Hello,

We sell small household goods under our own brand and have everything built by contract manufacturers. We want to add a compact robot vacuum cleaner for people in small flats with hard floors on one level. They want dust kept down between proper cleans and won't set anything up. One press starts it and another stops it. We expect to sell 200,000 a year.

It has to go under low furniture, so please keep the body within 225 mm across, bristles aside, and 70 mm high. It should weigh less than 600 g. It should move at 0.15 m/s or faster for 90 minutes. When it meets a wall or a chair leg, it should find a new way within 5 seconds without help. If something jams, it must stop by itself.

It should pick up dust, hair and small crumbs, and sweep at least 10 mm beyond its sides, because dust gathers along skirting boards. It should also wipe the floor dry behind itself. Whatever does the wiping has to come off for washing.

The dust container should have room for 150 ml, lift out from above, and go back only the right way round. Owners must be able to empty it, clean the filter and replace worn brushes without tools. With the container out, a child's finger must not reach the fan. The product has to pass IEC 60335-2-2.

It charges from the USB lead that we already pack with other products: 5 V, with a 3.5 x 1.35 mm barrel plug. A full charge should take no more than 4 hours.

The range is black with one silver accent on top. Processes and suppliers are for you to propose.

Kind regards,
Product manager, home range

The designer's answer:

The brief asks for little intelligence and a lot of running time. I plan for 500 g, or 4.9 N on the floor. For the 90 minutes I choose one 18650 lithium cell of 1.2 Ah, which allows a mean current of 1.2 / 1.5 = 0.8 A for everything. That figure limits how many motors I can have.

**Leaving a wall without a sensor**

The obvious drive is two wheels with a motor each, a moving bumper with switches, and a controller that reverses and turns. It would fit within 225 mm. But it needs a second drive motor and gear train, and a floating front that has to work from every angle. The buyer wants no map, so steering can be random, and I look for a drive that turns by itself when blocked.

I put both driven wheels on one axle in a small turret that swivels freely, 78 mm ahead of centre. The motor stays fixed in the body and drives a vertical shaft through the swivel axis, so no wire crosses it. A 1:1 pair of mitre gears turns the axle. The reaction to the wheels' pull tries to turn the turret on an arm of one wheel radius, 10 mm. The tyres resist on half the track at most. I set that at 9.1 mm, so the turret turns even if one tyre carries all the load. At 12 mm it could stick against the wall.

In open running the grip holds the heading. The turret stands 78 mm ahead of centre and the idle wheels 52 mm behind, so with the weight near the middle the tyres carry 52/130 of 4.9 N, about 2 N. With rubber at a friction of 0.8 that gives 1.6 N, or 15 mN m on 9.1 mm. I allow 0.4 N for the drag of cloth, bristles and idle wheels, which needs only 4 mN m at the shaft. Pull and turning moment add up on one tyre, to 0.2 + 4/18.2 = 0.42 N of its 0.8 N, so the heading holds.

A 260 motor gives 0.6 mN m at 7,300 rpm. Spur stages of 10:54 and 10:62 make 33.5:1, and at 80% efficiency the shaft gets 0.6 x 33.5 x 0.8 = 16 mN m, four times the need. The wheels turn at 218 rpm, which is 0.23 m/s.

The turret's 5 mm nylon neck runs in a 5.3 mm long acetal sleeve, and a steel washer takes the front weight. In every mesh, acetal teeth run against nylon ones. Gears at this volume are moulded. Shaft and axle are cold-formed from 2 mm wire and knurled where hubs are pressed on.

**Moving dust to one slot**

A roller brush across the mouth would lift more grit. It would also be a fifth motor: another 0.11 A on top of 0.74 A empties the cell in 1.4 hours, and hair winds round it. I use two side brushes and suction instead.

The brushes stand 60 mm to each side and reach 56 mm, so they pass the sides by 16 mm and miss each other by 8 mm. Each has a 130 motor and three 10:36 stages, 46.7:1, for 182 rpm. The rated 9 mN m is 0.16 N at the bristle tips. Both sides use the same gearbox. The hubs snap on a split square post and pull off by hand.

The 52 x 5 mm slot has its lip 3 mm above the floor. Air rises through a chimney into the bin, then passes the filter before it reaches the fan. A fan ahead of the bin would have to swallow the hair. The 40 mm impeller at 10,000 rpm has a tip speed of 21 m/s, so the ideal pressure is 1.2 x 21² = 530 Pa, and I count on 300. I estimate 1.3 L/s, which is 5 m/s in the slot. Three bars across the fan's eye leave gaps of 4.4 to 4.8 mm, because the fan can run while the bin is out.

The wiping cloth clings to hook pads under a floating plate at the rear. A fixed plate would either lift the idle wheels or miss the floor. This one moves 1.2 mm down and 2 mm up. Its spring is compressed by 4.9 mm at 0.07 N/mm, which with the plate's own weight makes about 0.45 N.

**Fitting it all under the lid**

The bin takes the middle, between slot and fan, where the air's way is shortest. The cell lies across in front of it, with the board above and ahead, under the button. A bin at the rear would need a longer duct from the slot, where hair can catch. The bin measures 88 x 66 mm and stands 15.5 mm above the floor. Its front corners have a radius of 16 mm and its rear ones 6 mm, so it won't enter its well backwards. Two tapered snap tabs hold the lid, which presses the bin down on its inlet seal.

Base, shell and lid are injection-moulded ABS with mostly 1.5 mm walls and 1 degree of draft. Thermoforming would make the dome, but not the bosses, the bin well and the catches in the same piece. Slides form the shell's rear vents and socket hole, and the base's wheel-pin holes. Bin and cover are polypropylene. The silver accent is a die-cut film in a shallow seat, so no moulding needs paint.

**One switch for four motors**

The start button is an input to a small controller, which switches all four motors through one MOSFET and reads their current at a shunt. Normal use takes 0.74 A and a jammed brush at least 0.9 A, so it stops everything after 3 s above 0.82 A. Every plug on the board goes on from above. The charging socket's lead has a three-way plug that fits no motor's header. Leads are 24 AWG, and clips keep the fan's clear of the bin.

**Building and servicing**

Gearboxes, fan unit, turret and bin are built as units. The shaft gear is pressed on while the turret is still open, with an anvil under the shaft's head. Idle wheels and mop plate go on the base first, then the drives, fan, cell and board. The button stands in holes of the board while the shell is lowered over it. Six screws from below close the body, and the rear two are reached through the mop plate with the cloth off. The owner removes lid, bin, filter, cloth and brushes by hand.

**Against the brief**

- Size: met. The body is 203 mm from front lip to rear and 62.5 mm high over the lid, against 225 and 70.
- Mass: not shown yet. I plan for about 500 g against 600, but the pieces' weights have to be added up.
- Speed: met. It is 0.23 m/s at 3.7 V and about 0.18 m/s at the 3.0 V cut-off, against 0.15.
- Running time: to be tested. A new cell gives 1.2 Ah / 0.75 A = 1.6 h on paper, but one that has lost 7% of its capacity falls short. The cell must grow: 1.5 Ah would still give 1.6 h after losing a fifth, and charge in about 3.8 h.
- Charging: the lead fits. At 0.5 A the bulk takes 2.4 h, and I expect about 3 h in all; to be tested.
- New heading within 5 s: the geometry says that it turns; the time is to be tested.
- Stopping when jammed: to be tested. 0.82 A is close to normal use, so heavy drag may stop it needlessly; if so, each motor needs its own shunt.
- Pickup: to be tested. I expect dust, hair and small crumbs, but not rice or grit.
- Sweeping past the sides: met, 16 mm against 10.
- Dry wiping with a washable cloth: provided; how well it wipes is to be tested.
- Container: room for 150 ml is met. It has about 185 ml inside, but dust above the chimney's mouth can fall back. A chimney of 19.2 mm would keep only some 85 ml, so this one is 19.2 x 150 / 85 = 34 mm high. That leaves 6 mm under the cover; the suction with the filter buried that deep is to be tested.
- Lifting out, one way round, no tools: met.
- Fan guard and IEC 60335-2-2: the gaps are narrow, but the standard's probes have to confirm it. Its other demands, such as those on heating, stalled motors and the battery, are still to be checked by a test house.
- One-press start and stop, black with a silver accent: met.
- 200,000 a year: every shaped piece but the circuit board is moulded, die-cut, coiled or cold-formed. Not costed.

There are two more weaknesses, and both are open. There is no stair sensor, so it belongs on one level, but through an open front door it can reach a stair and fall on someone. It can't be released without floor sensors that stop it short of the edge. That need is missed: the model below has no such sensors yet, and their places and the stopping distance are still to be worked out. The fixed ring round the turret clears the floor by only 1.3 mm, so door sills and rugs stop it. The ring must be raised to 3 mm, the height of the slot's lip and the fan's sump, and the buyer must agree to floors without anything higher.

design.py (build123d, millimetres) builds the pieces and their assembly, and ends with product, the parts list, where each made piece names the folder of its shop programs. Its other words: bodies: what moves as one, the first standing still; joins: how the copies of a body hold; joints: a tree, each at 0 in the pose drawn; flexible: thin and springy; stops: copies that meet at the end of a range; couples: gears, screws, belts and cables; rolls: how it runs on the floor; springs: their two ends; cables: drawn only; order: each copy with the way it comes from, and how far; show: about six seconds of the product at work; along: threaded on before the wire is fixed; limbs: a latch, tab or flap that bends as part of its piece; yearly: how many are made in a year; spec: the ratings, loads, sizes and flows of such a product; drives: what moves each axis. Part 1 of 2:

FILE: design.py
"""Compact bump-and-go robot vacuum cleaner. The button side, -y, is the front; +x is the robot's left."""
from functools import cache
from math import acos, asin, atan2, cos, degrees, hypot, pi, radians, sin, tan

from build123d import *


# Mouldings and fastenings
WALL, THIN, RIB = 1.5, 1.2, 1.1
DRAFT, RIB_DRAFT, SHUT_OFF = 1.0, 0.6, 4
SCREW_D, SCREW_L, SCREW_HEAD = 2.6, 8, (4.9, 2.16)  # thread-forming
PILOT, PILOT_DEPTH, CLEAR, BOSS = 2.05, 7.5, 2.9, 5.2
M2_L, M2_HEAD, M2_CLEAR = 4, (4, 1.6), 2.2  # ISO 7045
PIN, PRESSED, RUNNING, LOCATING = 2.0, 1.98, 2.15, 2.08  # steel shafts and their bores; a pressed hub is stretched by 1%, and a knurl carries its torque
GEAR_PIN, OUTPUT_PIN, WHEEL_PIN, HINGE_PIN = (12, 1.8), (12, 6), (18, 3), (14, 2.6)  # length, and length of the knurled end
KNURL_D, KNURL_SEAT, BLIND_FLOOR = 2.12, 2.04, 0.7  # the shank slides in and only the knurl bites

# Shell
BODY_R, UNDER, TOP = 100, 12, 61
FLOOR, CEILING = UNDER + WALL, TOP - WALL
SHOULDER_R, SHOULDER_Z, COVE = 99.4, 56.8, (97.6, 58.5)
RIM_R, RIM_IN, DECK_R, GROOVE_Z = 96.7, 95, 91, 59.2
CHANNEL_W, CHANNEL_X, CHANNEL_DRAFT = 10, 94.6, 0.75
LIP_R, LIP_Z, LIP_TOP, LIP_ARC = 103.2, 16.8, 19.6, 160
LIP_END = ((94.4, -33, LIP_TOP), (97.1, -24, UNDER), (98.2, -31.5, UNDER))  # the facet that runs the lip out
STRIP_Y, STRIP_W, STRIP_T, STRIP_SINK, SEAM = -42.4, 9.6, 0.25, 0.5, 0.5
BRIDGE_Y, BRIDGE_W = -10, 7  # the webs that cross the groove beside the channels
LID_R, LID_FRONT = 78, -37.2
TRAY_R, TRAY_FRONT, TRAY_Z = 75.5, -34.5, 58.5
LID_TAB_X, LID_TAB_Y, LID_TAB, LID_BARB, LID_CATCH_Z = 69.5, 20, (1.4, 12), (1, 6.6), 49  # the two tabs hold the lid with about 20 N
TAB_TAPER, TAB_SWING = 2, 1  # tapered tabs in long slots let the lid tip out about its front edge
GATE_Y, GATE_RELIEF = (LID_FRONT + TRAY_FRONT) / 2 + 0.2, 0.5  # the shell's gate lies under the lid
DIMPLE_Y, DIMPLE, DIMPLE_DEEP = 82.8, (24, 13), 2
BUTTON_Y, BUTTON, BUTTON_TOP, BEZEL, LAMP_AHEAD, LAMP_D = -62, (26.4, 16.4), 62.3, (2.2, 0.5), 5.8, 2
COLLAR_Z, FLANGE_Z, BUTTON_TRAVEL = 58, 56.4, 0.3  # the button rests on the switch, with 0.4 over its flange
LEG_X, LEG, LEG_GAP, TONGUE_W = 7, (1.35, 10), 0.8, 2.2  # its legs clear the board until the switch has closed, also when it is pressed at one end
VENTS, VENT_PITCH, VENT, VENT_Z = 11, 5.5, (2.4, 20), 33
TOWER_R, TOWER_ANGLES, TOWER_TOP, TOWER_D = 86, (-52, 10, 62), 46, 8
JACK_Y, JACK_Z, JACK_X, JACK, JACK_HOLE = -15.5, 16.3, 96.4, (11, 6, 5.6), 4.4  # socket for a 3.5 x 1.35 barrel plug

# Underside
BASE_R, BASE_RIM, BULGE_R, BULGE_Y = 97.7, 3.5, 101, -36
TURRET_Y, RING_R, RING_Z, WELL_R, WELL_TOP = -78, 22, 1.3, 18.2, 20.7
BRUSH_X, BRUSH_Y = 60, -42
DISH_R, DISH_TOP_R, DISH_Z = 21, 14, 14.5
SLOT_Y, SLOT, SLOT_LIP, SLOT_MOUTH = -17, (52, 5), 3, 6  # 1.3 L/s rise through slot and chimney at 5 m/s
SUMP_Y, SUMP, SUMP_Z = 46.4, (84, 22.4), 3  # the room under the fan
IDLER_X, IDLER_Y, IDLER_W, ARCH = 62, 52, 8, (11.6, 23)
WHEEL_D = 20
AXLE_Z = WHEEL_D / 2
CLIPS = [(-51.3, 30, 90), (-32, 67, 0)]  # x, y and heading of the wire clips

# Floating mop plate
MOP_R, MOP_FRONT, MOP_W, MOP_Y, MOP_T, CLOTH_T = 94.5, 59.5, 100, 75, 1.9, 2
MOP_TOP = CLOTH_T + MOP_T
MOP_DROP, MOP_RISE, MOP_GUIDE_X, MOP_SLEEVE_D, MOP_SLEEVE_TOP, MOP_PLAY = 1.2, 2, 28, 8.2, 15.5, 0.2
HOOK_PAD, HOOK_X, HOOK_Y, HOOK_BITE = (26, 26, 1), 21, 73.5, 0.3
MOP_WIRE, MOP_SPRING_D, MOP_COILS, MOP_FREE = 0.35, 7, 7, 13  # 0.07 N/mm; with the plate's weight the cloth bears with 0.45 N
SPRING_PIP = (5.8, 2)

# Gears: module 0.5, 20 degrees
MODULE, PRESSURE, SHIFT, ADDENDUM, BACKLASH = 0.5, 20, 0.35, 0.9, 0.1
Z_PINION, Z_WHEEL, Z_DRIVE, Z_SHAFT, Z_MITRE = 10, 36, 54, 62, 18
PINION_L, STEP_L, FACE, BUTT, WEB_SINK = 4, 3, 2, 0.3, 0.6
STAGE = MODULE * (Z_PINION + Z_WHEEL) / 2
DRIVE_STAGE = MODULE * (Z_PINION + Z_DRIVE) / 2
SHAFT_STAGE = MODULE * (Z_PINION + Z_SHAFT) / 2
MITRE_FRONT, MITRE_BACK, MITRE_END, MITRE_HUB = 3.2, 5.6, 5.85, 4.6  # measured from the point where shaft and axle cross

# Motors: can across, can between flats, length, screw pitch, tab offset
MOTOR_130, MOTOR_260 = (20, 15, 25, 12.4, 5.3), (24, 24, 27, 17, 8)
MOTOR_BOSS, MOTOR_SHAFT, TAB_Y, TAB_H = (6, 1.5), 7, 4, 2

# Brush gearbox, about its output shaft
BOX_HEADING, BOX_HALF, BOX_UNDER, BOX_FLOOR, BOX_RIM = 75, 10.6, 16.2, 17.5, 26.5
SECOND_Z, FIRST_Z, OUTPUT_Z = 18.4, 20.9, 18.9
BOX_MOTOR_X = 3 * STAGE
BOX_EARS = [(-16, 0), (BOX_MOTOR_X + 16, 0)]
BOX_SCREWS = [(BOX_MOTOR_X / 2, side * 13.2) for side in (1, -1)]
JOURNAL, BEARING_D, BEARING_Z, POST, POST_Z = 6.4, 9.4, 12.9, 4.5, 5.6
POST_SLIT, POST_BARB, LEDGE_Z = 2.4, (0.4, 3), 7.3  # the barbs hold the hub with about 20 N

# Side brush
HUB_R, HUB_Z, HUB_WAIST, HUB_SEAT, HUB_TOP, SPOKE = 11, 5.4, 10.6, 12.4, 14, 4.3
TUFTS, TUFT_REACH, TUFT_PHASE = 6, 56, (-121, -58)
TUFT_D, TUFT_HOLE, TUFT_DEPTH, TUFT_OPEN, BRISTLE, BRISTLE_PITCH, TUFT_FAN = 2.6, 2.5, 4.6, 9, 0.5, 0.8, 2.7
TUFT_Z, TUFT_TILT = 7.9, 18  # the holes point down: unbent, the tufts would end 7 under the floor
TUFT_R = HUB_R - (HUB_WAIST - TUFT_Z) * tan(radians(TUFT_TILT))

# Drive gearbox and turret, about the swivel axis
DRIVE_FLOOR, DRIVE_RIM, SLEEVE_D, SLEEVE_TOP, NECK, NECK_PLAY = 22, 28, 7.4, 26, 5, 0.14
DRIVE_BEND = 10
DRIVE_MOTOR_AT = (SHAFT_STAGE + DRIVE_STAGE * cos(radians(DRIVE_BEND)), DRIVE_STAGE * sin(radians(DRIVE_BEND)))
DRIVE_ROOMS = [((0, 0), 32.8), ((SHAFT_STAGE, 0), 28.8), (DRIVE_MOTOR_AT, 22.4)]  # place and width, round each gear
DRIVE_EARS = [(-17.5, -13), (25, 18.5)]  # on one line with the swivel, whose thrust they take
DRIVE_SCREWS, DRIVE_DOWEL = [(-19.2, 0), (48.6, 0)], (10.5, -14.5)
DRIVE_GEAR_TOP, SHAFT_GEAR_Z, SHAFT_HUB_TOP, DOME_TOP = 27.8, 25.25, 29.8, 33.2
TURRET_R, TURRET_HALF, TURRET_SPLIT, TURRET_TOP = 13.5, 7.2, 8.9, 19.7
TURRET_SCREWS = [(0, 10.1), (0, -10.1)]
WHEEL_X, WHEEL_W, TYRE_W, TYRE_GRIP, SEAT_D, BEAD = 9.1, 3.4, 3, 0.5, 16, (1, 0.5)  # half the track is less than a wheel's radius
SHAFT_Z, SHAFT_L, AXLE_L, HEAD = AXLE_Z + MITRE_FRONT, 20.5, 2 * WHEEL_X + WHEEL_W, (3.2, 0.7)

# Dust bin and filter
BIN_Y, BIN, BIN_Z, BIN_RIM, BIN_WALL = 3, (88, 66), 15.5, 57, 1.3
BIN_CORNERS = (16, 6)  # front and rear: turned round, the bin doesn't enter its well
BIN_PLAY, WELL_Z, NOTCH = 0.7, 17, (40, 52)
FINGER_Y, FINGER, FINGER_Z, GRIP = 15, (18.5, 20), 41.5, (1.6, 14)  # finger wells, and the ledges that the fingers lift by
LATCH_Y, LATCH_ROOM = -5, (7.2, 19.4)  # hinge and latch lie ahead of the finger wells
CHIMNEY_TOP, RAIL_TOP, WINDOW_D, GUIDE_X = 50.8, 40, 26, 25  # 150 ml lie below the chimney's mouth
HINGE_OFF, KNUCKLE, EAR_Y = 3.2, (4.2, 7.6), 5.6
HINGE_X, HINGE_Z = -BIN[0] / 2 - HINGE_OFF, BIN_RIM + WALL - HINGE_OFF  # the open cover lies flat on the bin's end wall
CATCH_X, CATCH_Z, BARB, LATCH, LATCH_RIB = 46.2, 46, 0.9, (1.7, 17), (28, 2.1)  # the latch opens with about 4 N
FILTER, FILTER_T, FELT_T, FELT_SQUEEZE, DETENT = (60, 37), 2.5, 1.5, 0.25, 1
FILTER_WEDGE = DRAFT + RIB_DRAFT  # the frame tapers as the gap between wall and rails does

# Fan
FAN_Y, FAN_Z, SCROLL_R, SCROLL_STEP, SCROLL_RIM, OUTLET_X, TONGUE = 52.6, 32.5, 21.6, 1.5, 12.7, 27, -22
IMPELLER_R, EYE_R, BLADES, DISC_Z, BLADE_TOP = 20, 11, 7, 3.8, 12
GUARD_BARS, GUARD_PITCH, GUARD_H = 3, 5.6, 2
BLADE = ((9.6, 0), (14.4, -3.2), (17, -8.8))
FAN_SCREWS = [(20.2, 20.2), (-21.2, 21.2), (-22.2, -22.2)]
FOOT_X, FOOT_BACK, FOOT, SADDLE_Y = 19, 7.4, (8, 11, 1.6), 72
FAN_SEAL, MOUTH_H, INLET_SEAL = (35.5, 27, 3), 0.8, (3, 3)  # soft polyether foam, 3 kPa when squeezed by a third

# Cell, board and plugs
CELL_D, CELL_L, CELL_Y, CELL_Z, CELL_PAD = 18.4, 65, -43.5, 24.1, (44, 10, 2)  # IEC 18650
CRADLE_X, KEEPER_X, KEEPER_GAP = 27, 22, 0.9
CRADLE_L = 67  # between the end walls: the longest cell with its tabs and wrap
BOARD_AT, BOARD, BOARD_Z, BOARD_T, BOARD_POST = (-12.5, -63), (59, 38), 42.5, 1.6, 6.6
BOARD_TOP = BOARD_Z + BOARD_T
BOARD_SCREWS, BOARD_REST = [(-38.5, -78), (12.5, -56.5)], (-12.5, -56.5)  # the screws on one line with the switch, and a third post beside the button
PH, XH = (2, 1.9, 4.5, 6, 2, 0.75), (2.5, 2.4, 5.75, 7, 2.8, 0.95)  # JST: pitch, length over the pitches, width, height, plug over the header, hole
HEADERS = {"drive": (1, -77.5), "left": (11, -77.5), "right": (-21, -77.5), "fan": (-30, -77.5)}
SOCKET_HEADER, CELL_HEADER, WIRE = (9.5, -48), (-26.5, -48), 1.1
SWITCH, SWITCH_H = (6, 6, 3.5), 5

UP = (Align.CENTER, Align.CENTER, Align.MIN)
CUT = Mode.SUBTRACT
CENTRE = [(0, 0)]
TOWERS = [(side * TOWER_R * cos(radians(a)), TOWER_R * sin(radians(a))) for side in (1, -1) for a in TOWER_ANGLES]
BOXES = [Location((side * BRUSH_X, BRUSH_Y, 0), (0, 0, 90 - side * (90 - BOX_HEADING))) for side in (1, -1)]
DRIVE = Location((0, TURRET_Y, 0))
MOP_GUIDES = [(side * MOP_GUIDE_X, MOP_Y) for side in (1, -1)]
HOOKS = [(side * HOOK_X, HOOK_Y) for side in (1, -1)]
TUFT = Location((TUFT_R, 0, TUFT_Z), (0, 90 + TUFT_TILT, 0))
FAN = Location((0, FAN_Y, FAN_Z), (90, 0, 0))
MOUTH = Location((0, 0, SCROLL_RIM + WALL + MOUTH_H), (-DRAFT, 0, 0))
FILTER_SEAT = Location((0, 0, FILTER_T), (-FILTER_WEDGE, 0, 0))


# Features that the pieces share

def lean(rise, angle=DRAFT):
    return abs(rise) * tan(radians(angle))


def placed(frame, x, y, z=0):
    return tuple((frame * Pos(x, y, z)).position)


def rod(places, d, low, high, mode=Mode.ADD):
    """Cylinders along z."""
    with Locations(*[(x, y, low) for x, y in places]):
        Cylinder(d / 2, high - low, align=UP, mode=mode)


def post(places, d, root, tip, mode=Mode.ADD, draft=RIB_DRAFT):
    """Drafted posts along z, d across at the tip."""
    radii = (d / 2 + lean(tip - root, draft), d / 2)
    with Locations(*[(x, y, min(root, tip)) for x, y in places]):
        Cone(*(radii if tip > root else radii[::-1]), abs(tip - root), align=UP, mode=mode)


def pilots(places, mouth, end):
    """Cored holes for the thread-forming screws."""
    post(places, PILOT - 2 * lean(end - mouth, RIB_DRAFT), mouth, end, CUT)


def bore(places, d, low, high, mouth=0.25, draft=0.0):
    """Bores for shafts, with a lead-in at both ends; d holds at the low end."""
    wide = d / 2 + lean(high - low, draft)
    with BuildSketch(Plane.XZ) as section:
        Polygon((0, low), (d / 2 + mouth, low), (d / 2, low + mouth), (wide, high - mouth), (wide + mouth, high), (0, high), align=None)
    core = revolve(section.sketch, Axis.Z, mode=Mode.PRIVATE)
    with Locations(*places):
        add(core, mode=CUT)


def pin_seats(places, mouth, end):
    """Seats for the knurled ends of the gear pins, with a lead-in."""
    rod(places, KNURL_SEAT, end, mouth, CUT)
    post(places, KNURL_SEAT, mouth, mouth - 0.2, CUT, 45)


def drafted(outline, root, tip, mode=Mode.ADD, draft=DRAFT):
    """Extrudes an outline from the height root to the height tip, narrowing by the draft."""
    faces = [f if f.normal_at().Z > 0 else -f for f in outline.faces()]
    prisms = extrude(faces, abs(tip - root), taper=draft, mode=Mode.PRIVATE).solids()
    add([(p if tip > root else p.mirror(Plane.XY)).moved(Pos(0, 0, root)) for p in prisms], mode=mode)


def pads(places, size, corner=0.0, grow=0.0):
    """Rectangles; a place is x, y and, if it is turned, an angle."""
    with BuildSketch() as s:
        with Locations(*[Location((p[0], p[1], 0), (0, 0, p[2] if len(p) > 2 else 0)) for p in places]):
            if corner:
                RectangleRounded(size[0] + 2 * grow, size[1] + 2 * grow, corner + grow)
            else:
                Rectangle(size[0] + 2 * grow, size[1] + 2 * grow)
    return s.sketch


def oval(at, size, grow=0.0):
    with BuildSketch() as s:
        with Locations(at):
            SlotOverall(size[0] + 2 * grow, size[1] + 2 * grow)
    return s.sketch


def segment(r, front, corner):
    """A disc cut off straight at y = front."""
    with BuildSketch() as s:
        Circle(r)
        split(bisect_by=Plane.XZ.offset(-front), keep=Keep.BOTTOM)
        fillet([v for v in s.vertices() if abs(v.Y - front) < 0.01], corner)
    return s.sketch


def bin_outline(grow=0.0):
    with BuildSketch() as s:
        add(pads([(0, BIN_Y)], BIN, grow=grow))
        for end, radius in zip((0, -1), BIN_CORNERS):
            fillet(s.vertices().group_by(Axis.Y)[end], radius + grow)
    return s.sketch


def bin_recesses(grow=0.0):
    """The finger wells beside the bin, and the rooms of its hinge and latch."""
    return [pads([(side * BIN[0] / 2, y) for side in (1, -1)], (2 * size[0], size[1]), corner, grow)
            for y, size, corner in ((FINGER_Y, FINGER, 8), (LATCH_Y + 1.5, (LATCH_ROOM[0], LATCH_ROOM[1] + 3), 2))]


def mop_outline():
    with BuildSketch() as s:
        Circle(MOP_R)
        with Locations((0, MOP_FRONT)):
            Rectangle(MOP_W, MOP_R, align=(Align.CENTER, Align.MIN), mode=Mode.INTERSECT)
        fillet([v for v in s.vertices() if abs(v.X) > MOP_W / 2 - 0.01], 5)
    return s.sketch


def spring_pip(root, tip):
    post([(0, MOP_Y)], SPRING_PIP[0], root, tip)
    post([(0, MOP_Y)], SPRING_PIP[0] - 2 * RIB, tip, root, CUT)


def channels(grow=0.0):
    return pads([(side * (CHANNEL_X + 10), 0) for side in (1, -1)], (20, CHANNEL_W + 0.4), 0.8, grow)


def channel_mouths():
    """The channels as the outside shows them, with the edges of band and rear wall rounded."""
    half, mouth = CHANNEL_W / 2 + 0.2, SHOULDER_R + 0.05
    with BuildSketch() as s:
        upper = [(CHANNEL_X, half), (mouth, half), (mouth, half + 4), (mouth + 8, half + 4)]
        Polygon(*[(x, -y) for x, y in upper], *upper[::-1], align=None)
        fillet([v for v in s.vertices() if abs(v.X - mouth) < 0.01 and abs(v.Y) < half + 1], 1.8)
        fillet(s.vertices().group_by(Axis.X)[0], 1)
        mirror(about=Plane.YZ)
    return s.sketch


def lip_facet(side, inward=0.0):
    a, b, c = (Vector(side * x, y, z) for x, y, z in LIP_END)
    return Plane(a, z_dir=(b - a).cross(c - a) * side).offset(inward)


def involute(angle):
    return tan(angle) - angle


def tooth_angle(teeth, shift, r, thinned=BACKLASH / 2):
    """Half the angle that a tooth takes up at the radius r."""
    pitch_r, pressure = MODULE * teeth / 2, radians(PRESSURE)
    thick = MODULE * (pi / 2 + 2 * shift * tan(pressure)) - thinned
    return thick / (2 * pitch_r) + involute(pressure) - involute(acos(min(1, pitch_r * cos(pressure) / r)))


@cache
def gear_outline(teeth):
    """Involute teeth, one of them on +x. Pinions are shifted out and wheels in."""
    shift = SHIFT if teeth == Z_PINION else -SHIFT
    pitch_r = MODULE * teeth / 2
    root, tip = pitch_r + MODULE * (shift - 1.25), pitch_r + MODULE * (shift + ADDENDUM)
    foot = max(pitch_r * cos(radians(PRESSURE)), root + 0.15)

    def flank(r, side):
        angle = side * tooth_angle(teeth, shift, max(r, foot))
        return r * cos(angle), r * sin(angle)

    with BuildSketch() as tooth:
        with BuildLine():
            Polyline(flank(foot, 1), flank(root - 0.3, 1), flank(root - 0.3, -1), flank(foot, -1))
            for side in (-1, 1):
                ThreePointArc(flank(foot, side), flank((foot + tip) / 2, side), flank(tip, side))
            Line(flank(tip, -1), flank(tip, 1))
        make_face()
    with BuildSketch() as s:
        Circle(root)
        with PolarLocations(0, teeth):
            add(tooth.sketch)
    return s.sketch


def teeth_between(teeth, low, high):
    extrude(gear_outline(teeth).moved(Pos(0, 0, low)), high - low, dir=(0, 0, 1))


# Outside

def make_shell():
    with BuildPart() as flare:
        with BuildSketch(Plane.XZ.rotated((0, 0, -90 - LIP_ARC / 2))) as lip:
            Polygon((RIM_IN, UNDER), (LIP_R + 0.1, UNDER), (LIP_R, LIP_Z), (BODY_R - 0.5, LIP_TOP + 0.3), (RIM_IN, LIP_TOP + 0.3), align=None)
            fillet([v for v in lip.vertices() if abs(v.Y - LIP_Z) < 0.01], 1.2)
        revolve(axis=Axis.Z, revolution_arc=LIP_ARC)
        for side in (1, -1):
            split(bisect_by=lip_facet(side))
    with BuildPart() as flare_room:
        with BuildSketch(Plane.XZ.rotated((0, 0, -90 - LIP_ARC / 2))):
            Polygon((RIM_IN, UNDER), (LIP_R + 0.1 - WALL, UNDER), (LIP_R - WALL, LIP_Z - 0.7), (BODY_R - 0.5 - WALL, LIP_TOP - 0.4), (RIM_IN, LIP_TOP - 0.4), align=None)
        revolve(axis=Axis.Z, revolution_arc=LIP_ARC)
        for side in (1, -1):
            split(bisect_by=lip_facet(side, WALL))
    with BuildPart() as room:
        with BuildSketch(Plane.XZ):
            Polygon((0, UNDER), (BODY_R - WALL, UNDER), (SHOULDER_R - WALL, SHOULDER_Z - 0.8), (RIM_R - 0.5, GROOVE_Z - WALL),
                    (DECK_R - 1.3, GROOVE_Z - WALL), (DECK_R - WALL, CEILING), (0, CEILING), align=None)
        revolve(axis=Axis.Z)
        add(flare_room.part)
        drafted(channels(WALL), TOP, UNDER - 1, CUT, CHANNEL_DRAFT)
        drafted(segment(TRAY_R + WALL, TRAY_FRONT - WALL, 3 + WALL), TOP, TRAY_Z - WALL, CUT)
        drafted(oval((0, DIMPLE_Y), DIMPLE, 2), TOP, TOP - DIMPLE_DEEP - WALL + 0.2, CUT, 45)
        drafted(bin_outline(BIN_PLAY + THIN), TRAY_Z, WELL_Z, CUT)
        for recess in bin_recesses(THIN):
            drafted(recess, TRAY_Z, FINGER_Z - THIN, CUT)
        drafted(oval((0, BUTTON_Y), BUTTON, 0.3 + WALL), TOP, COLLAR_Z, CUT)
        # catches of the lid, screw bosses with their ties to the wall, and the ribs that keep cell and socket in
        drafted(pads([(side * (LID_TAB_X + 0.9), LID_TAB_Y) for side in (1, -1)], (1.4, LID_TAB[1])), TRAY_Z, LID_CATCH_Z, CUT, RIB_DRAFT)
        drafted(pads([(side * (LID_TAB_X + 3), LID_TAB_Y) for side in (1, -1)], (4, RIB)), TRAY_Z, LID_CATCH_Z + 1, CUT, RIB_DRAFT)
        post(TOWERS, BOSS, TOP, TOWER_TOP, CUT)
        drafted(pads([(x * 1.09, y * 1.09, degrees(atan2(y, x))) for x, y in TOWERS], (13, RIB)), TOP, TOWER_TOP + 2, CUT, RIB_DRAFT)
        drafted(pads([(side * KEEPER_X, CELL_Y + 6.8) for side in (1, -1)], (1.6, 13)), TOP, CELL_Z + 5, CUT, RIB_DRAFT)
        drafted(pads([(JACK_X - 1, JACK_Y)], (11, 1.8)), TOP, JACK_Z + JACK[2] / 2 + 0.15, CUT, RIB_DRAFT)
        with Locations((0, CELL_Y, CELL_Z)):
            Cylinder(CELL_D / 2 + KEEPER_GAP, CELL_L, rotation=(0, 90, 0))
    with BuildPart() as shell:
        with BuildSketch(Plane.XZ) as section:
            with BuildLine():
                Polyline((SHOULDER_R, SHOULDER_Z), (BODY_R, UNDER), (0, UNDER), (0, TOP), (DECK_R, TOP), (DECK_R + 0.2, GROOVE_Z),
                         (RIM_IN - 0.2, GROOVE_Z), (RIM_IN, TOP), (RIM_R, TOP))
                ThreePointArc((RIM_R, TOP), COVE, (SHOULDER_R, SHOULDER_Z))
            make_face()
            fillet([v for v in section.vertices() if v.X > 1 and v.Y in (TOP, SHOULDER_Z)], 0.5)
        revolve(axis=Axis.Z)
        add(flare.part)
        drafted(pads([(side * (DECK_R + RIM_IN) / 2, BRIDGE_Y, side * degrees(asin(BRIDGE_Y / DECK_R))) for side in (1, -1)], (6, BRIDGE_W)), GROOVE_Z, TOP - 0.7, draft=20)
        drafted(channel_mouths(), TOP, UNDER - 1, CUT, CHANNEL_DRAFT)
        add(room.part, mode=CUT)
        # seat of the strip with the seam behind it, lid tray, finger dimple, bin well with its finger wells and the notch for the fan's mouth
        with BuildSketch(Plane.XY.offset(TOP)):
            Circle(DECK_R + 1)
            add(pads([(0, STRIP_Y + SEAM / 2)], (2 * BODY_R, STRIP_W + 0.4 + SEAM)), mode=Mode.INTERSECT)
        extrude(amount=-STRIP_SINK, mode=CUT)
        drafted(segment(TRAY_R, TRAY_FRONT, 3), TOP, TRAY_Z, CUT)
        drafted(oval((0, DIMPLE_Y), DIMPLE), TOP, TOP - DIMPLE_DEEP, CUT, 55)
        fillet([e for e in shell.edges() if abs(e.center().Z - TOP + DIMPLE_DEEP) < 0.01 and abs(e.center().Y - DIMPLE_Y) < 7 and abs(e.center().X) < 12], 3)
        drafted(bin_outline(BIN_PLAY), TRAY_Z, WELL_Z, CUT)
        for x in (GUIDE_X, -GUIDE_X):  # ribs that hold the bin on the fan seal
            loft([pads([(x, BIN_Y - BIN[1] / 2 - BIN_PLAY + lean(TRAY_Z - z))], (0.8 + 2 * lean(TRAY_Z - z, RIB_DRAFT), 2 * BIN_PLAY - 0.2)).face().moved(Pos(0, 0, z))
                  for z in (WELL_Z, TRAY_Z)], ruled=True)
        for recess in bin_recesses():
            drafted(recess, TRAY_Z, FINGER_Z, CUT)
        add(fan_notch(), mode=CUT)
        drafted(lid_slots(), TRAY_Z, TRAY_Z - WALL, CUT)
        # button hole in its raised surround, with a lead-in below
        drafted(oval((0, BUTTON_Y), BUTTON, 0.6 + BEZEL[0]), TOP, TOP + BEZEL[1], draft=50)
        drafted(oval((0, BUTTON_Y), BUTTON, 0.3), COLLAR_Z, TOP + BEZEL[1], CUT)
        drafted(oval((0, BUTTON_Y), BUTTON, 0.8), COLLAR_Z, COLLAR_Z + 0.8, CUT, 45)
        pilots(TOWERS, TOWER_TOP, CEILING - 0.2)
        extrude(socket_hole(), 10, mode=CUT)
        extrude(vent_slots(), -12, mode=CUT)
    return shell.part


def lid_slots(grow=0.0):
    return pads([(side * (LID_TAB_X - 1.3), LID_TAB_Y + TAB_SWING / 2) for side in (1, -1)], (3, LID_TAB[1] + 1 + TAB_SWING), grow=grow)


def fan_notch():
    front = BIN_Y + BIN[1] / 2 + BIN_PLAY - lean(TRAY_Z - NOTCH[1]) - lean(NOTCH[1] - WELL_Z, SHUT_OFF) - 0.1
    with BuildPart() as notch:
        drafted(pads([(0, front + 4)], (NOTCH[0], 8)), WELL_Z, NOTCH[1], draft=SHUT_OFF)
    return notch.part


def socket_hole():
    with BuildSketch(Plane.YZ.offset(JACK_X - 0.5)) as s:
        with Locations((JACK_Y, JACK_Z)):
            Circle(JACK_HOLE / 2)
    return s.sketch


def vent_slots():
    with BuildSketch(Plane.XZ.offset(-BODY_R + 8)) as s:
        with Locations((0, VENT_Z)), GridLocations(VENT_PITCH, 1, VENTS, 1):
            SlotOverall(VENT[1], VENT[0], rotation=90)
    return s.sketch


def make_lid():
    with BuildPart() as lid:
        drafted(segment(LID_R, LID_FRONT, 1.5), TOP, TOP + WALL, draft=5)
        fillet(lid.edges().group_by(Axis.Z)[-1], 0.6)
        # skirt, ribs that hold the bin down, and two tabs whose barbs have a ramp each way
        drafted(segment(TRAY_R - 0.3, TRAY_FRONT + 0.3, 3), TOP, TRAY_Z + 0.3)
        drafted(segment(TRAY_R - 1.6, TRAY_FRONT + 1.6, 2), TRAY_Z + 0.3, TOP, CUT)
        drafted(pads([(side * (LID_TAB_X + 2), LID_TAB_Y) for side in (1, -1)], (14, LID_TAB[1] + 4)), TRAY_Z + 0.3, TOP, CUT)
        drafted(pads([(0, BIN_Y + side * 18) for side in (1, -1)], (110, THIN)), TOP, TRAY_Z + 0.05)
        drafted(pads([(side * 18, 18) for side in (1, -1)], (THIN, 94)), TOP, TRAY_Z + 0.05)
        tab_z = LID_CATCH_Z - 3.3
        tab_tip = (LID_TAB[0] - 2 * lean(TOP - tab_z, RIB_DRAFT), LID_TAB[1] - 2 * TAB_TAPER)
        for x in (LID_TAB_X - LID_TAB[0] / 2, LID_TAB[0] / 2 - LID_TAB_X):
            loft([pads([(x, LID_TAB_Y)], size).face().moved(Pos(0, 0, z)) for size, z in ((tab_tip, tab_z), (LID_TAB, TOP))], ruled=True)
        root, tip, ramp_z = LID_TAB_X - 0.3, LID_TAB_X + LID_BARB[0], LID_CATCH_Z + 0.55
        with BuildSketch(Plane.XZ.offset(-LID_TAB_Y)):
            Polygon((root, tab_z), (tip, ramp_z - tip + root - 0.3), (tip, ramp_z - tip + root), (root, ramp_z), align=None)
            mirror(about=Plane.YZ)
        extrude(amount=LID_BARB[1] / 2, both=True)
        drafted(oval((0, GATE_Y), (5, 2.4)), TOP, TOP + GATE_RELIEF, CUT)
    return lid.part


def make_strip():
    with BuildPart() as strip:
        with BuildSketch() as s:
            Circle(DECK_R - 0.5)
            add(pads([(0, STRIP_Y)], (2 * BODY_R, STRIP_W)), mode=Mode.INTERSECT)
            fillet(s.vertices(), 0.5)
        extrude(amount=STRIP_T)
    return strip.part


def make_button():
    with BuildPart() as button:
        drafted(oval((0, 0), BUTTON), FLANGE_Z + THIN, BUTTON_TOP)
        fillet(button.edges().group_by(Axis.Z)[-1], 0.9)
        drafted(oval((0, 0), BUTTON, WALL), FLANGE_Z, FLANGE_Z + THIN)  # flange
        drafted(oval((0, 0), BUTTON, -THIN), FLANGE_Z, BUTTON_TOP - WALL, CUT)
        for size in ((5, THIN), (THIN, 5)):  # cross-shaped stem
            drafted(pads(CENTRE, size), BUTTON_TOP - WALL, BOARD_TOP + SWITCH_H, draft=RIB_DRAFT)
        # legs; their tongues stand in holes of the board, which keeps the button in place while the shell is lowered over it
        legs, shoulder = [(side * LEG_X, 0) for side in (1, -1)], BOARD_TOP + LEG_GAP
        drafted(pads(legs, LEG), BUTTON_TOP - WALL, shoulder, draft=RIB_DRAFT)
        drafted(pads(legs, (LEG[0] - 2 * lean(BUTTON_TOP - WALL - shoulder, RIB_DRAFT), TONGUE_W)), shoulder, BOARD_Z - 0.8, draft=RIB_DRAFT)
        rod([(0, LAMP_AHEAD - 0.3)], LAMP_D, BUTTON_TOP - WALL, BUTTON_TOP, CUT)
    return button.part


def make_base():
    dishes = [(side * BRUSH_X, BRUSH_Y) for side in (1, -1)]
    arches = [(side * IDLER_X, IDLER_Y) for side in (1, -1)]
    turret = [(0, TURRET_Y)]
    box_ears = [placed(box, *ear)[:2] for box in BOXES for ear in BOX_EARS]
    low_bosses = [placed(DRIVE, *ear)[:2] for ear in DRIVE_EARS] + [(side * FOOT_X, FAN_Y + FOOT_BACK) for side in (1, -1)]
    with BuildPart() as base:
        # plate with its stiffening rim
        post(CENTRE, 2 * BASE_R - 0.1, UNDER, FLOOR + BASE_RIM)
        post(CENTRE, 2 * (BASE_R - THIN - 0.1), FLOOR + BASE_RIM, FLOOR, CUT)
        drafted(pads([(0, TURRET_Y - WELL_R), (0, BASE_R)], (46, 12)) + pads([(JACK_X, JACK_Y)], (10, 12)), FLOOR + BASE_RIM, FLOOR, CUT)
        drafted(pads([(0, BASE_R - GATE_RELIEF + 2)], (34, 4)), FLOOR, UNDER, CUT, 0)  # flat for the gate
        with BuildSketch(Plane.XY.offset(UNDER)):
            Circle(BULGE_R)
            split(bisect_by=Plane.XZ.offset(-BULGE_Y))
        extrude(amount=WALL)
        drafted(channels(WALL + 0.1), FLOOR + BASE_RIM, UNDER, CUT)
        # ring and well of the turret
        post(turret, 2 * RING_R - 0.4, UNDER, RING_Z, draft=DRAFT)
        fillet(base.edges().group_by(Axis.Z)[0], 0.5)
        post(turret, 2 * (WELL_R + 1.3), FLOOR, WELL_TOP)
        post(turret, 2 * (RING_R - WALL - 0.4), RING_Z, UNDER, CUT)
        post(turret, 2 * WELL_R, WELL_TOP, UNDER, CUT)
        # brush dishes, suction mouth, the fan's sump and wheel arches
        dish_draft = degrees(atan2(DISH_R - DISH_TOP_R, DISH_Z - UNDER))
        post(dishes, 2 * DISH_TOP_R + 0.5, FLOOR, DISH_Z + WALL, draft=dish_draft)
        post(dishes, 2 * DISH_TOP_R, UNDER, DISH_Z, CUT, dish_draft)
        rod(dishes, BEARING_D + 0.4, DISH_Z, DISH_Z + WALL, CUT)
        drafted(oval((0, SLOT_Y), SLOT, WALL + 0.1), UNDER, SLOT_LIP)
        drafted(oval((0, SLOT_Y), SLOT, 0.15), SLOT_LIP, UNDER, CUT)
        drafted(oval((0, SLOT_Y), SLOT, 0.03), FLOOR, UNDER, CUT)
        drafted(pads([(0, SLOT_Y - SLOT[1] / 2)], (SLOT[0] - SLOT[1] - 2, 6)), SLOT_LIP, SLOT_MOUTH, CUT, 20)
        drafted(pads([(0, SUMP_Y)], SUMP, 5), UNDER, SUMP_Z, draft=3)
        drafted(pads([(0, SUMP_Y)], SUMP, 5, -WALL + 0.1), FLOOR, SUMP_Z + WALL, CUT, 3)
        drafted(pads(arches, ARCH, 1.5, THIN + 0.1), FLOOR, WHEEL_D + 1.2 + WALL)
        drafted(pads([(x + side * (ARCH[0] / 2 + 1.6), y) for x, y in arches for side in (1, -1)], (3, 5.6)), UNDER, AXLE_Z - 2.8)
        drafted(pads(arches, ARCH, 1.5), UNDER, WHEEL_D + 1.2, CUT)
        with Locations(*[(x, y, AXLE_Z) for x, y in arches]):
            Cylinder(KNURL_SEAT / 2, ARCH[0] + 8, rotation=(0, 90, 0), mode=CUT)
        # sleeves that guide the mop plate, and the seat of its spring
        post(MOP_GUIDES, MOP_SLEEVE_D + 0.3, UNDER, MOP_TOP + MOP_RISE)
        post(MOP_GUIDES, MOP_SLEEVE_D, FLOOR, MOP_SLEEVE_TOP)
        post(MOP_GUIDES, BOSS + 2 * MOP_PLAY + 0.1, MOP_TOP + MOP_RISE, MOP_SLEEVE_TOP, CUT)
        post(MOP_GUIDES, BOSS + 2 * MOP_PLAY + 0.1, MOP_TOP + MOP_RISE, MOP_TOP + MOP_RISE + 0.4, CUT, 45)
        spring_pip(UNDER, UNDER - SPRING_PIP[1])
        # towers for the six shell screws, and bosses for gearboxes, fan and board
        post(TOWERS, TOWER_D, FLOOR, TOWER_TOP, draft=DRAFT)
        post(TOWERS, TOWER_D - 2 * THIN, UNDER, TOWER_TOP - WALL, CUT, DRAFT)
        rod(TOWERS, CLEAR, TOWER_TOP - WALL, TOWER_TOP, CUT)
        for box in BOXES:
            post([placed(box, *BOX_EARS[0])[:2]], BOSS, DISH_Z + 0.1, BOX_RIM - WALL)
            post([placed(box, *BOX_EARS[1])[:2]], BOSS, FLOOR, BOX_RIM - WALL)
        pilots(box_ears, BOX_RIM - WALL, DISH_Z + 1)
        post(low_bosses, BOSS, FLOOR, WELL_TOP)
        pilots(low_bosses, WELL_TOP, WELL_TOP - PILOT_DEPTH)
        board_posts = [*BOARD_SCREWS, BOARD_REST]
        post(board_posts, BOARD_POST, FLOOR, BOARD_Z - PILOT_DEPTH)
        post(board_posts, BOSS, BOARD_Z - PILOT_DEPTH, BOARD_Z)
        post(board_posts, BOARD_POST - 2 * RIB, UNDER, BOARD_Z - PILOT_DEPTH - THIN, CUT)
        pilots(board_posts, BOARD_Z, BOARD_Z - PILOT_DEPTH)
        # a tread on the deck goes down the bin well's wall into this ledge, and past the cell
        drafted(pads([(0, BIN_Y - BIN[1] / 2 - 0.7)], (2 * CRADLE_X, 1.6)), FLOOR, WELL_Z - 0.15)
        # cradles of cell and fan motor, pocket of the socket, ribs under the bin, wire clips
        drafted(pads([(side * CRADLE_X, CELL_Y) for side in (1, -1)], (THIN, CELL_D + 3.6)), FLOOR, CELL_Z - 2, draft=RIB_DRAFT)
        drafted(pads([(side * (CRADLE_L + THIN) / 2, CELL_Y) for side in (1, -1)], (THIN, 12)), FLOOR, CELL_Z - 2, draft=RIB_DRAFT)
        drafted(pads([(side * (CRADLE_L / 2 + 2.9), CELL_Y + dy) for side in (1, -1) for dy in (3.5, -3.5)], (4.6, RIB)), FLOOR, CELL_Z - 2.5, draft=RIB_DRAFT)
        with Locations((0, CELL_Y, CELL_Z)):
            Cylinder(CELL_D / 2 + 0.2, CELL_L, rotation=(0, 90, 0), mode=CUT)
        drafted(pads([(0, SADDLE_Y)], (20, 1.3)), FLOOR, FAN_Z - 8, draft=RIB_DRAFT)
        with Locations((0, SADDLE_Y, FAN_Z)):
            Cylinder(MOTOR_260[0] / 2 + 0.15, 4, rotation=(90, 0, 0), mode=CUT)
        drafted(pads([(JACK_X - JACK[0] / 2 - 1.6, JACK_Y + side * (JACK[1] / 2 + 0.75)) for side in (1, -1)], (JACK[0] - 2, THIN)), FLOOR, JACK_Z + 1.5, draft=RIB_DRAFT)
        drafted(pads([(JACK_X - JACK[0] - 0.9, JACK_Y)], (1.6, JACK[1] + 2.6)), FLOOR, JACK_Z - 0.5, draft=RIB_DRAFT)
        drafted(pads([(side * 36, BIN_Y + 3) for side in (1, -1)], (RIB, 50)), FLOOR, BIN_Z)
        drafted(pads([(side * 66, 24) for side in (1, -1)], (20, RIB)) + pads([(0, 86)], (60, RIB)), FLOOR, FLOOR + 3)
        drafted(pads([(x - side * 2 * sin(radians(a)), y + side * 2 * cos(radians(a)), a) for x, y, a in CLIPS for side in (1, -1)], (4, RIB)), FLOOR, FLOOR + 4, draft=RIB_DRAFT)
    return base.part


# Side brushes

def make_brush_hub(drilled=True):
    """A cup whose lower part is coned square to the tufts."""
    with BuildPart() as hub:
        post(CENTRE, 2 * HUB_R - 2 * lean(HUB_WAIST - HUB_Z, TUFT_TILT), HUB_WAIST, HUB_Z, draft=TUFT_TILT)
        post(CENTRE, 2 * HUB_R, HUB_TOP, HUB_WAIST, draft=DRAFT)
        chamfer(hub.edges().group_by(Axis.Z)[0], 0.4)
        post(CENTRE, 2 * (HUB_R - 1.3), HUB_TOP, HUB_WAIST, CUT, DRAFT)
        post(CENTRE, 2 * (HUB_R - 1.3 - lean(HUB_WAIST - HUB_Z - THIN, TUFT_TILT)), HUB_WAIST, HUB_Z + THIN, CUT, TUFT_TILT)
        post(CENTRE, 9.4, HUB_Z + THIN, HUB_SEAT)
        for k in range(TUFTS):
            angle = 360 * k / TUFTS
            drafted(pads([(7.2 * cos(radians(angle)), 7.2 * sin(radians(angle)), angle)], (6.2, SPOKE)), HUB_Z + THIN, HUB_SEAT - 0.9)
        with BuildSketch(Plane.XZ):
            Polygon((HUB_R, HUB_WAIST), (HUB_R - lean(HUB_WAIST - HUB_Z, TUFT_TILT), HUB_Z), (HUB_R + 1, HUB_Z), align=None)
        revolve(axis=Axis.Z, mode=CUT)
        drafted(pads(CENTRE, (POST + 0.15, POST + 0.15), 0.55), HUB_SEAT, LEDGE_Z, CUT, RIB_DRAFT)
        drafted(pads(CENTRE, (POST + 1.1, POST + 1.1), 0.9), HUB_SEAT, HUB_SEAT - 0.6, CUT, 45)
        post(CENTRE, 6.6, HUB_Z, LEDGE_Z, CUT, DRAFT)
        if drilled:
            with PolarLocations(0, TUFTS), Locations(TUFT):
                Cylinder(TUFT_HOLE / 2, 2 * TUFT_DEPTH, mode=CUT)
    return hub.part


def make_tuft():
    """A straight bundle of nylon bristles as it sits: it leaves the hub slanting down along +x, and the floor bends it up and spreads it."""
    strands = [(BRISTLE_PITCH * (i + j / 2), j) for i in range(-2, 3) for j in range(-2, 3) if abs(i + j) <= 2]
    opening = Plane(TUFT).offset(TUFT_OPEN)
    with BuildPart() as tuft:
        with Locations(TUFT):
            Cylinder(TUFT_D / 2, 2 * TUFT_DEPTH)
        with Locations(TUFT * Pos(0, 0, 0.5)):
            Cone(TUFT_D / 2, 2.1, TUFT_OPEN - 0.5, align=UP)
        bristles = []
        for y, row in strands:
            start = opening.from_local_coords((-BRISTLE_PITCH * row * sin(pi / 3), y, 0))
            lying = BRISTLE / 2 + 1.2 * BRISTLE * (row // 2 + 1)
            with BuildLine() as path:
                Bezier(start, start + opening.z_dir * (start.Z - lying - 0.3) / sin(radians(TUFT_TILT)), (TUFT_REACH, y * TUFT_FAN, lying))
            with BuildSketch(opening.shift_origin(start), mode=Mode.PRIVATE) as section:
                Rectangle(BRISTLE, BRISTLE)
            bristles.append(sweep(section.sketch, path.line, mode=Mode.PRIVATE))
        add(bristles)
    return tuft.part


def box_outline(grow=0.0):
    return oval((BOX_MOTOR_X / 2, 0), (BOX_MOTOR_X + 2 * BOX_HALF, 2 * BOX_HALF), grow)


def make_brush_case():
    with BuildPart() as case:
        drafted(box_outline(1.3), BOX_RIM, BOX_UNDER)
        post(BOX_SCREWS, BOSS, BOX_RIM, BOX_UNDER + 1, draft=DRAFT)
        drafted(oval((BOX_MOTOR_X / 2, 0), (BOX_EARS[1][0] - BOX_EARS[0][0] + 7, 7)), BOX_RIM, BOX_RIM - WALL)
        drafted(box_outline(), BOX_RIM, BOX_FLOOR, CUT)
        post(CENTRE, BEARING_D - 0.1, BOX_UNDER, BEARING_Z)
        post(CENTRE, BEARING_D - 0.4, BOX_FLOOR, OUTPUT_Z - 0.1)
        post([(STAGE, 0)], 4.2, BOX_FLOOR, SECOND_Z - 0.1)
        post([(2 * STAGE, 0)], 4.4, BOX_FLOOR, FIRST_Z - 0.1)
        bore(CENTRE, JOURNAL + 0.25, BEARING_Z, OUTPUT_Z - 0.1, draft=RIB_DRAFT)
        pin_seats([(STAGE, 0)], SECOND_Z - 0.1, BOX_UNDER)
        pin_seats([(2 * STAGE, 0)], FIRST_Z - 0.1, BOX_UNDER)
        pilots(BOX_SCREWS, BOX_RIM, BOX_RIM - PILOT_DEPTH - 0.5)
        rod(BOX_EARS, CLEAR, BOX_RIM - WALL, BOX_RIM, CUT)
    return case.part


def motor_seat(at, motor, low, high):
    """The hole for a motor's boss, and those for its two screws."""
    rod([at], MOTOR_BOSS[0] + 0.1, low, high, CUT)
    rod([(at[0], at[1] + side * motor[3] / 2) for side in (1, -1)], M2_CLEAR, low, high, CUT)


def make_brush_cover():
    """The two gear pins pass right through it, and are its dowels."""
    with BuildPart() as cover:
        with BuildSketch(Plane.XY.offset(BOX_RIM)):
            add(box_outline(1.3))
            with Locations((BOX_SCREWS[0][0], 0)):
                SlotCenterToCenter(2 * BOX_SCREWS[0][1], BOSS + 0.8, rotation=90)
        extrude(amount=WALL)
        rod(BOX_SCREWS, CLEAR, BOX_RIM, BOX_RIM + WALL, CUT)
        bore(CENTRE, RUNNING, BOX_RIM, BOX_RIM + WALL)
        bore([(STAGE, 0), (2 * STAGE, 0)], LOCATING, BOX_RIM, BOX_RIM + WALL, 0.3)
        motor_seat((BOX_MOTOR_X, 0), MOTOR_130, BOX_RIM, BOX_RIM + WALL)
    return cover.part


def make_pinion():
    with BuildPart() as pinion:
        teeth_between(Z_PINION, 0, PINION_L)
        bore(CENTRE, PRESSED, 0, PINION_L)
    return pinion.part


def webbed_wheel(teeth, low, high):
    """A wheel that is thinned to a web inside its rim."""
    teeth_between(teeth, low, high)
    post(CENTRE, MODULE * teeth - 4.4, high, high - WEB_SINK, CUT, 10)


def compound_gear(hub):
    teeth_between(Z_PINION, 0, STEP_L)
    webbed_wheel(Z_WHEEL, STEP_L, STEP_L + FACE)
    post(CENTRE, 3.8, STEP_L + FACE - WEB_SINK, STEP_L + FACE + hub)
    bore(CENTRE, RUNNING, 0, STEP_L + FACE + hub, 0.2)


def make_first_gear():
    with BuildPart() as gear:
        compound_gear(BUTT)
    return gear.part


def make_second_gear():
    with BuildPart() as gear:
        compound_gear(BUTT + FIRST_Z - SECOND_Z)
    return gear.part


def make_output_gear():
    root, tip = POST / 2 - 0.2, POST / 2 + POST_BARB[0]
    ramp_z = LEDGE_Z + 0.15
    with BuildPart() as gear:
        drafted(pads(CENTRE, (POST, POST), 0.6), HUB_SEAT, POST_Z, draft=RIB_DRAFT)
        with BuildSketch(Plane.XZ):  # barbs with a ramp each way
            Polygon((root, POST_Z), (tip, POST_Z + 1.1), (tip, ramp_z - tip + root), (root, ramp_z), align=None)
            mirror(about=Plane.YZ)
        extrude(amount=POST_BARB[1] / 2, both=True)
        drafted(pads(CENTRE, (POST_SLIT, 2 * POST)), POST_Z, HUB_SEAT, CUT, RIB_DRAFT)
        post(CENTRE, JOURNAL, OUTPUT_Z, HUB_SEAT)
        teeth_between(Z_WHEEL, OUTPUT_Z, OUTPUT_Z + FACE)
        post(CENTRE, 3.6, OUTPUT_Z + FACE, BOX_RIM - BUTT)
        post(CENTRE, KNURL_SEAT + 0.02, HUB_SEAT, OUTPUT_Z, CUT)
        bore(CENTRE, KNURL_SEAT, OUTPUT_Z - 0.2, BOX_RIM - BUTT, 0.1)
    return gear.part


# Bump-and-go drive

def drive_plate(z, more=()):
    """The outline of the drive gearbox: a lobe round each gear, the lugs of screws and dowel, and more circles."""
    with BuildSketch(Plane.XY.offset(z)) as s:
        for at, d in [*[(at, d + 2 * WALL + 0.2) for at, d in DRIVE_ROOMS], *[(at, BOSS + 0.8) for at in (*DRIVE_SCREWS, DRIVE_DOWEL)], *more]:
            with Locations(at):
                Circle(d / 2)
    return s.sketch


def make_drive_case():
    with BuildPart() as case:
        extrude(drive_plate(WELL_TOP, [((0, 0), 2 * (WELL_R + 1.4))]), DRIVE_FLOOR - WELL_TOP)
        with BuildSketch(Plane.XY.offset(WELL_TOP)):
            for x, y in DRIVE_EARS:
                with Locations((x / 2, y / 2)):
                    SlotCenterToCenter(hypot(x, y), 7, rotation=degrees(atan2(y, x)))
        extrude(amount=DRIVE_FLOOR - WELL_TOP)
        for at, d in DRIVE_ROOMS:
            post([at], d + 2 * THIN + 0.2, DRIVE_FLOOR, DRIVE_RIM, draft=DRAFT)
        post(DRIVE_SCREWS, BOSS, DRIVE_FLOOR, DRIVE_RIM)
        post([DRIVE_DOWEL], 2.8, DRIVE_FLOOR, DRIVE_RIM)
        rod([DRIVE_DOWEL], PIN, DRIVE_RIM, DRIVE_RIM + 2.6)
        chamfer(case.edges().group_by(Axis.Z)[-1], 0.4)
        for at, d in DRIVE_ROOMS:
            post([at], d - 0.2, DRIVE_RIM, DRIVE_FLOOR, CUT, DRAFT)
        post(CENTRE, SLEEVE_D, DRIVE_FLOOR, SLEEVE_TOP)
        seat_top = DRIVE_GEAR_TOP - STEP_L - FACE + WEB_SINK - 0.1
        post([(SHAFT_STAGE, 0)], 4.4, DRIVE_FLOOR, seat_top)
        bore(CENTRE, NECK + NECK_PLAY, WELL_TOP, SLEEVE_TOP)
        pin_seats([(SHAFT_STAGE, 0)], seat_top, WELL_TOP + BLIND_FLOOR)
        pilots(DRIVE_SCREWS, DRIVE_RIM, WELL_TOP)
        rod(DRIVE_EARS, CLEAR, WELL_TOP, DRIVE_FLOOR, CUT)
    return case.part


def make_drive_cover():
    """Gear pin and dowel locate it; the dome holds the drive shaft's upper bearing."""
    dome = SHAFT_HUB_TOP + GATE_RELIEF
    with BuildPart() as cover:
        extrude(drive_plate(DRIVE_RIM), WALL)
        post(CENTRE, 8.4, DRIVE_RIM + WALL, dome + THIN)
        post(CENTRE, 5, dome + THIN, DOME_TOP)
        post(CENTRE, 5.8, DRIVE_RIM, dome, CUT)
        bore(CENTRE, RUNNING, dome, DOME_TOP, 0.3)
        bore([(SHAFT_STAGE, 0), DRIVE_DOWEL], LOCATING, DRIVE_RIM, DRIVE_RIM + WALL, 0.3)
        rod(DRIVE_SCREWS, CLEAR, DRIVE_RIM, DRIVE_RIM + WALL, CUT)
        motor_seat(DRIVE_MOTOR_AT, MOTOR_260, DRIVE_RIM, DRIVE_RIM + WALL)
    return cover.part


def make_drive_gear():
    with BuildPart() as gear:
        teeth_between(Z_PINION, 0, STEP_L)
        webbed_wheel(Z_DRIVE, STEP_L, STEP_L + FACE)
        bore(CENTRE, RUNNING, 0, STEP_L + FACE - WEB_SINK, 0.2)
    return gear.part


def make_shaft_gear():
    """The wheel is hollow below, where the sleeve of the turret's neck rises into it."""
    web = SLEEVE_TOP + 0.2
    with BuildPart() as gear:
        teeth_between(Z_SHAFT, SHAFT_GEAR_Z, SHAFT_GEAR_Z + FACE + 0.2)
        post(CENTRE, MODULE * Z_SHAFT - 4.4, SHAFT_GEAR_Z, web, CUT, 10)
        post(CENTRE, 5, SHAFT_GEAR_Z + FACE + 0.2, SHAFT_HUB_TOP)
        bore(CENTRE, PRESSED, web, SHAFT_HUB_TOP, 0.2)
    return gear.part

def mitre_teeth():
    """A straight bevel wheel of 45 degrees, with its apex at the origin and a tooth on +x. On the back cone a tooth is that of a spur gear of 1.41 times the teeth."""
    teeth = Z_MITRE / cos(pi / 4)
    cone = MODULE * teeth / 2
    root, foot, tip = cone - 1.25 * MODULE, cone * cos(radians(PRESSURE)) + 0.02, cone + ADDENDUM * MODULE

    def flank(r, side):
        angle = side * tooth_angle(teeth, 0, r, 0.8 * BACKLASH)
        return r * cos(angle) - cone, r * sin(angle)

    sections = []
    for share in (0.55, 1.35):
        with BuildSketch(Plane((0, 0, 0), (1, 0, -1), (1, 0, 1)).offset(share * cone), mode=Mode.PRIVATE) as s:
            with BuildLine():
                x, y = flank(foot, 1)
                Polyline(*[(share * u, share * v) for u, v in ((x, y), (root - cone - 0.2, y + 0.03), (root - cone - 0.2, -y - 0.03), (x, -y))])
                for side in (-1, 1):
                    ThreePointArc(*[share * Vector(flank(r, side)) for r in (foot, (foot + tip) / 2, tip)])
                Line(*[share * Vector(flank(tip, side)) for side in (-1, 1)])
            make_face()
        sections.append(s.sketch)
    tooth = loft(sections, ruled=True, mode=Mode.PRIVATE)
    slope = root / (2 * cone - root)
    with Locations((0, 0, MITRE_FRONT)):
        Cone(slope * MITRE_FRONT, slope * MITRE_BACK, MITRE_BACK - MITRE_FRONT, align=UP)
    with PolarLocations(0, Z_MITRE):
        add(tooth)
    post(CENTRE, 2 * tip * cos(pi / 4), MITRE_BACK, MITRE_FRONT, Mode.INTERSECT)


def make_crown_gear():
    """Its hub reaches from wall to wall of the turret, and so sets the depth of the mesh within 0.1."""
    with BuildPart() as gear:
        mitre_teeth()
        post(CENTRE, MITRE_HUB + 3, MITRE_BACK, MITRE_BACK - GATE_RELIEF, CUT, 10)  # the gate lies in this groove
        post(CENTRE, MITRE_HUB, MITRE_BACK - GATE_RELIEF, MITRE_END)
        post(CENTRE, 4, MITRE_FRONT, -MITRE_END)
        post(CENTRE, RUNNING, -MITRE_END, 0, CUT)
        bore(CENTRE, PRESSED, -0.2, MITRE_END, 0.2)
    return gear.part


def make_turret_pinion():
    """Its hub runs under the turret's roof."""
    top = TURRET_TOP - WALL - AXLE_Z - 0.05
    with BuildPart() as gear:
        mitre_teeth()
        post(CENTRE, MITRE_HUB, MITRE_BACK, top)
        bore(CENTRE, PRESSED, MITRE_FRONT, top)
    return gear.part


def turret_outline(grow=0.0):
    with BuildSketch() as s:
        Circle(TURRET_R + grow)
        Rectangle(2 * (TURRET_HALF + grow), 3 * TURRET_R, mode=Mode.INTERSECT)
        fillet(s.vertices(), 2.5 + grow)
    return s.sketch


def make_turret():
    with BuildPart() as turret:
        drafted(turret_outline(), TURRET_SPLIT, TURRET_TOP)
        drafted(turret_outline(-THIN), TURRET_SPLIT, TURRET_TOP - WALL, CUT)
        post(TURRET_SCREWS, BOSS, TURRET_TOP - WALL, TURRET_SPLIT)
        rod(CENTRE, NECK, TURRET_TOP, SLEEVE_TOP - 0.2)
        chamfer(turret.edges().group_by(Axis.Z)[-1], 0.3)
        bore(CENTRE, RUNNING, TURRET_TOP - WALL, SLEEVE_TOP - 0.2, 0.2)
        pilots(TURRET_SCREWS, TURRET_SPLIT, TURRET_TOP - WALL)
        with BuildSketch(Plane.YZ):  # the axle's bearings, closed by the cap
            with Locations((0, AXLE_Z - 2)):
                SlotCenterToCenter(4, RUNNING, rotation=90)
        extrude(amount=TURRET_R, both=True, mode=CUT)
    return turret.part


def make_turret_cap():
    crown_room = MODULE * Z_MITRE / 2 + 0.9
    with BuildPart() as outside:
        with Locations((0, 0, AXLE_Z)):
            Cylinder(crown_room + THIN, 2 * TURRET_R, rotation=(0, 90, 0))
        drafted(turret_outline(), TURRET_SPLIT, 0, Mode.INTERSECT)
    with BuildPart() as inside:
        with Locations((0, 0, AXLE_Z)):
            Cylinder(crown_room, 2 * TURRET_R, rotation=(0, 90, 0))
        drafted(turret_outline(-THIN), TURRET_SPLIT, 0, Mode.INTERSECT)
    with BuildPart() as cap:
        drafted(turret_outline(), TURRET_SPLIT, TURRET_SPLIT - WALL)
        add(outside.part)
        add(inside.part, mode=CUT)
        rod(TURRET_SCREWS, CLEAR, TURRET_SPLIT - WALL, TURRET_SPLIT, CUT)
    return cap.part


def make_drive_wheel():
    """Hub, web and rim, with a bead that keeps the tyre on."""
    rim, hub = SEAT_D / 2, 2.3
    upper = [(0, WHEEL_W / 2), (hub, WHEEL_W / 2), (hub + 0.1, 0.6), (rim - 1.3, 0.6), (rim - 1.2, TYRE_W / 2), (rim, TYRE_W / 2), (rim, BEAD[0] / 2), (rim + BEAD[1], BEAD[0] / 2)]
    with BuildPart() as wheel:
        with BuildSketch(Plane.XZ):
            Polygon(*upper, *[(r, -z) for r, z in upper[::-1]], align=None)
        revolve(axis=Axis.Z)
        bore(CENTRE, PRESSED, -WHEEL_W / 2, WHEEL_W / 2)
    return wheel.part


def make_tyre():
    """As moulded; it is stretched onto the rim by 3%."""
    with BuildPart() as tyre:
        with BuildSketch(Plane.XZ) as s:
            with Locations((WHEEL_D / 2, 0)):
                Rectangle((WHEEL_D - SEAT_D + TYRE_GRIP) / 2, TYRE_W, align=(Align.MAX, Align.CENTER))
            fillet(s.vertices().group_by(Axis.X)[-1], 1)
            with Locations(((SEAT_D - TYRE_GRIP) / 2, 0)):
                Rectangle(2 * BEAD[1], BEAD[0], mode=CUT)
        revolve(axis=Axis.Z)
    return tyre.part


def shaft_profile(length, headed):
    """Radius and height round a cold-formed shaft; its shank rises from z = 0."""
    r, (head_d, head_h) = PIN / 2, HEAD
    head = [(0, -head_h), (head_d / 2 - 0.2, -head_h), (head_d / 2, 0.2 - head_h), (head_d / 2, 0), (r, 0)]
    return [*(head if headed else [(0, 0), (r - 0.25, 0), (r, 0.25)]), (r, length - 0.25), (r - 0.25, length), (0, length)]


def make_axle():  # knurled under crown gear and both wheels
    with BuildPart() as axle:
        with BuildSketch(Plane.XZ):
            Polygon(*shaft_profile(AXLE_L, headed=False), align=None)
        revolve(axis=Axis.Z)
    return axle.part


def make_drive_shaft():  # knurled under pinion and gear
    with BuildPart() as shaft:
        with BuildSketch(Plane.XZ):
            Polygon(*shaft_profile(SHAFT_L, headed=True), align=None)
        revolve(axis=Axis.Z)
    return shaft.part


def make_idle_wheel():
    r, half, hub = WHEEL_D / 2, IDLER_W / 2, ARCH[0] / 2 - 0.2
    with BuildPart() as idler:
        with BuildSketch(Plane.XZ):
            with BuildLine():
                upper = [(r - 1, half), (r - 2.1, half), (r - 2.2, 0.7), (2.4, 0.7), (2.3, hub), (0, hub)]
                Polyline(*upper, *[(x, -z) for x, z in upper[::-1]])
                ThreePointArc((r - 1, -half), (r, 0), (r - 1, half))
            make_face()
        revolve(axis=Axis.Z)
        bore(CENTRE, RUNNING, -hub, hub)
    return idler.part


# Fan: z runs from the motor's face toward the bin, y is up

def scroll_outline(grow=0.0, past=0.0):
    """Quarter arcs of growing radius from the tongue round to the outlet."""
    r, s = SCROLL_R + grow, SCROLL_STEP
    lip_y = s / 2 + SCROLL_R * sin(radians(TONGUE)) + grow
    start = degrees(asin((lip_y - s / 2) / r))
    with BuildSketch() as sketch:
        with BuildLine():
            first = CenterArc((-s / 2, s / 2), r, start, 90 - start)
            CenterArc((-s / 2, -s / 2), r + s, 90, 90)
            last = CenterArc((s / 2, -s / 2), r + 2 * s, 180, 90)
            Polyline(last @ 1, (OUTLET_X + past, (last @ 1).Y), (OUTLET_X + past, lip_y), first @ 0)
        make_face()
    return sketch.sketch


def fan_plate(low):
    with BuildSketch(Plane.XY.offset(low)) as s:
        add(scroll_outline(WALL))
        for x, y in FAN_SCREWS:
            with Locations((x / 2, y / 2)):
                SlotCenterToCenter(hypot(x, y), BOSS + 0.6, rotation=degrees(atan2(y, x)))
    extrude(s.sketch, WALL, dir=(0, 0, 1))


def make_scroll():
    foot_y = WELL_TOP - FAN_Z
    with BuildPart() as scroll:
        fan_plate(0)
        drafted(scroll_outline(1.35, -0.2), WALL, SCROLL_RIM)
        drafted(scroll_outline(0.1, 3), SCROLL_RIM, WALL, CUT)
        motor_seat((0, 0), MOTOR_260, 0, WALL)
        rod(FAN_SCREWS, CLEAR, 0, WALL, CUT)
        drafted(pads([(side * (FOOT_X - 1), foot_y + FOOT[2] / 2 - 0.08) for side in (1, -1)], (FOOT[0] + 2, FOOT[2])), 0, -FOOT[1], draft=RIB_DRAFT)
        for side in (1, -1):
            drafted(pads([(side * (FOOT_X - 5), foot_y + 3)], (THIN, 5)), 0, -FOOT[1] + 3, draft=RIB_DRAFT)
        with Locations(*[(side * FOOT_X, foot_y, -FOOT_BACK) for side in (1, -1)]):
            Cylinder(CLEAR / 2, 6, rotation=(90, 0, 0), mode=CUT)
    return scroll.part
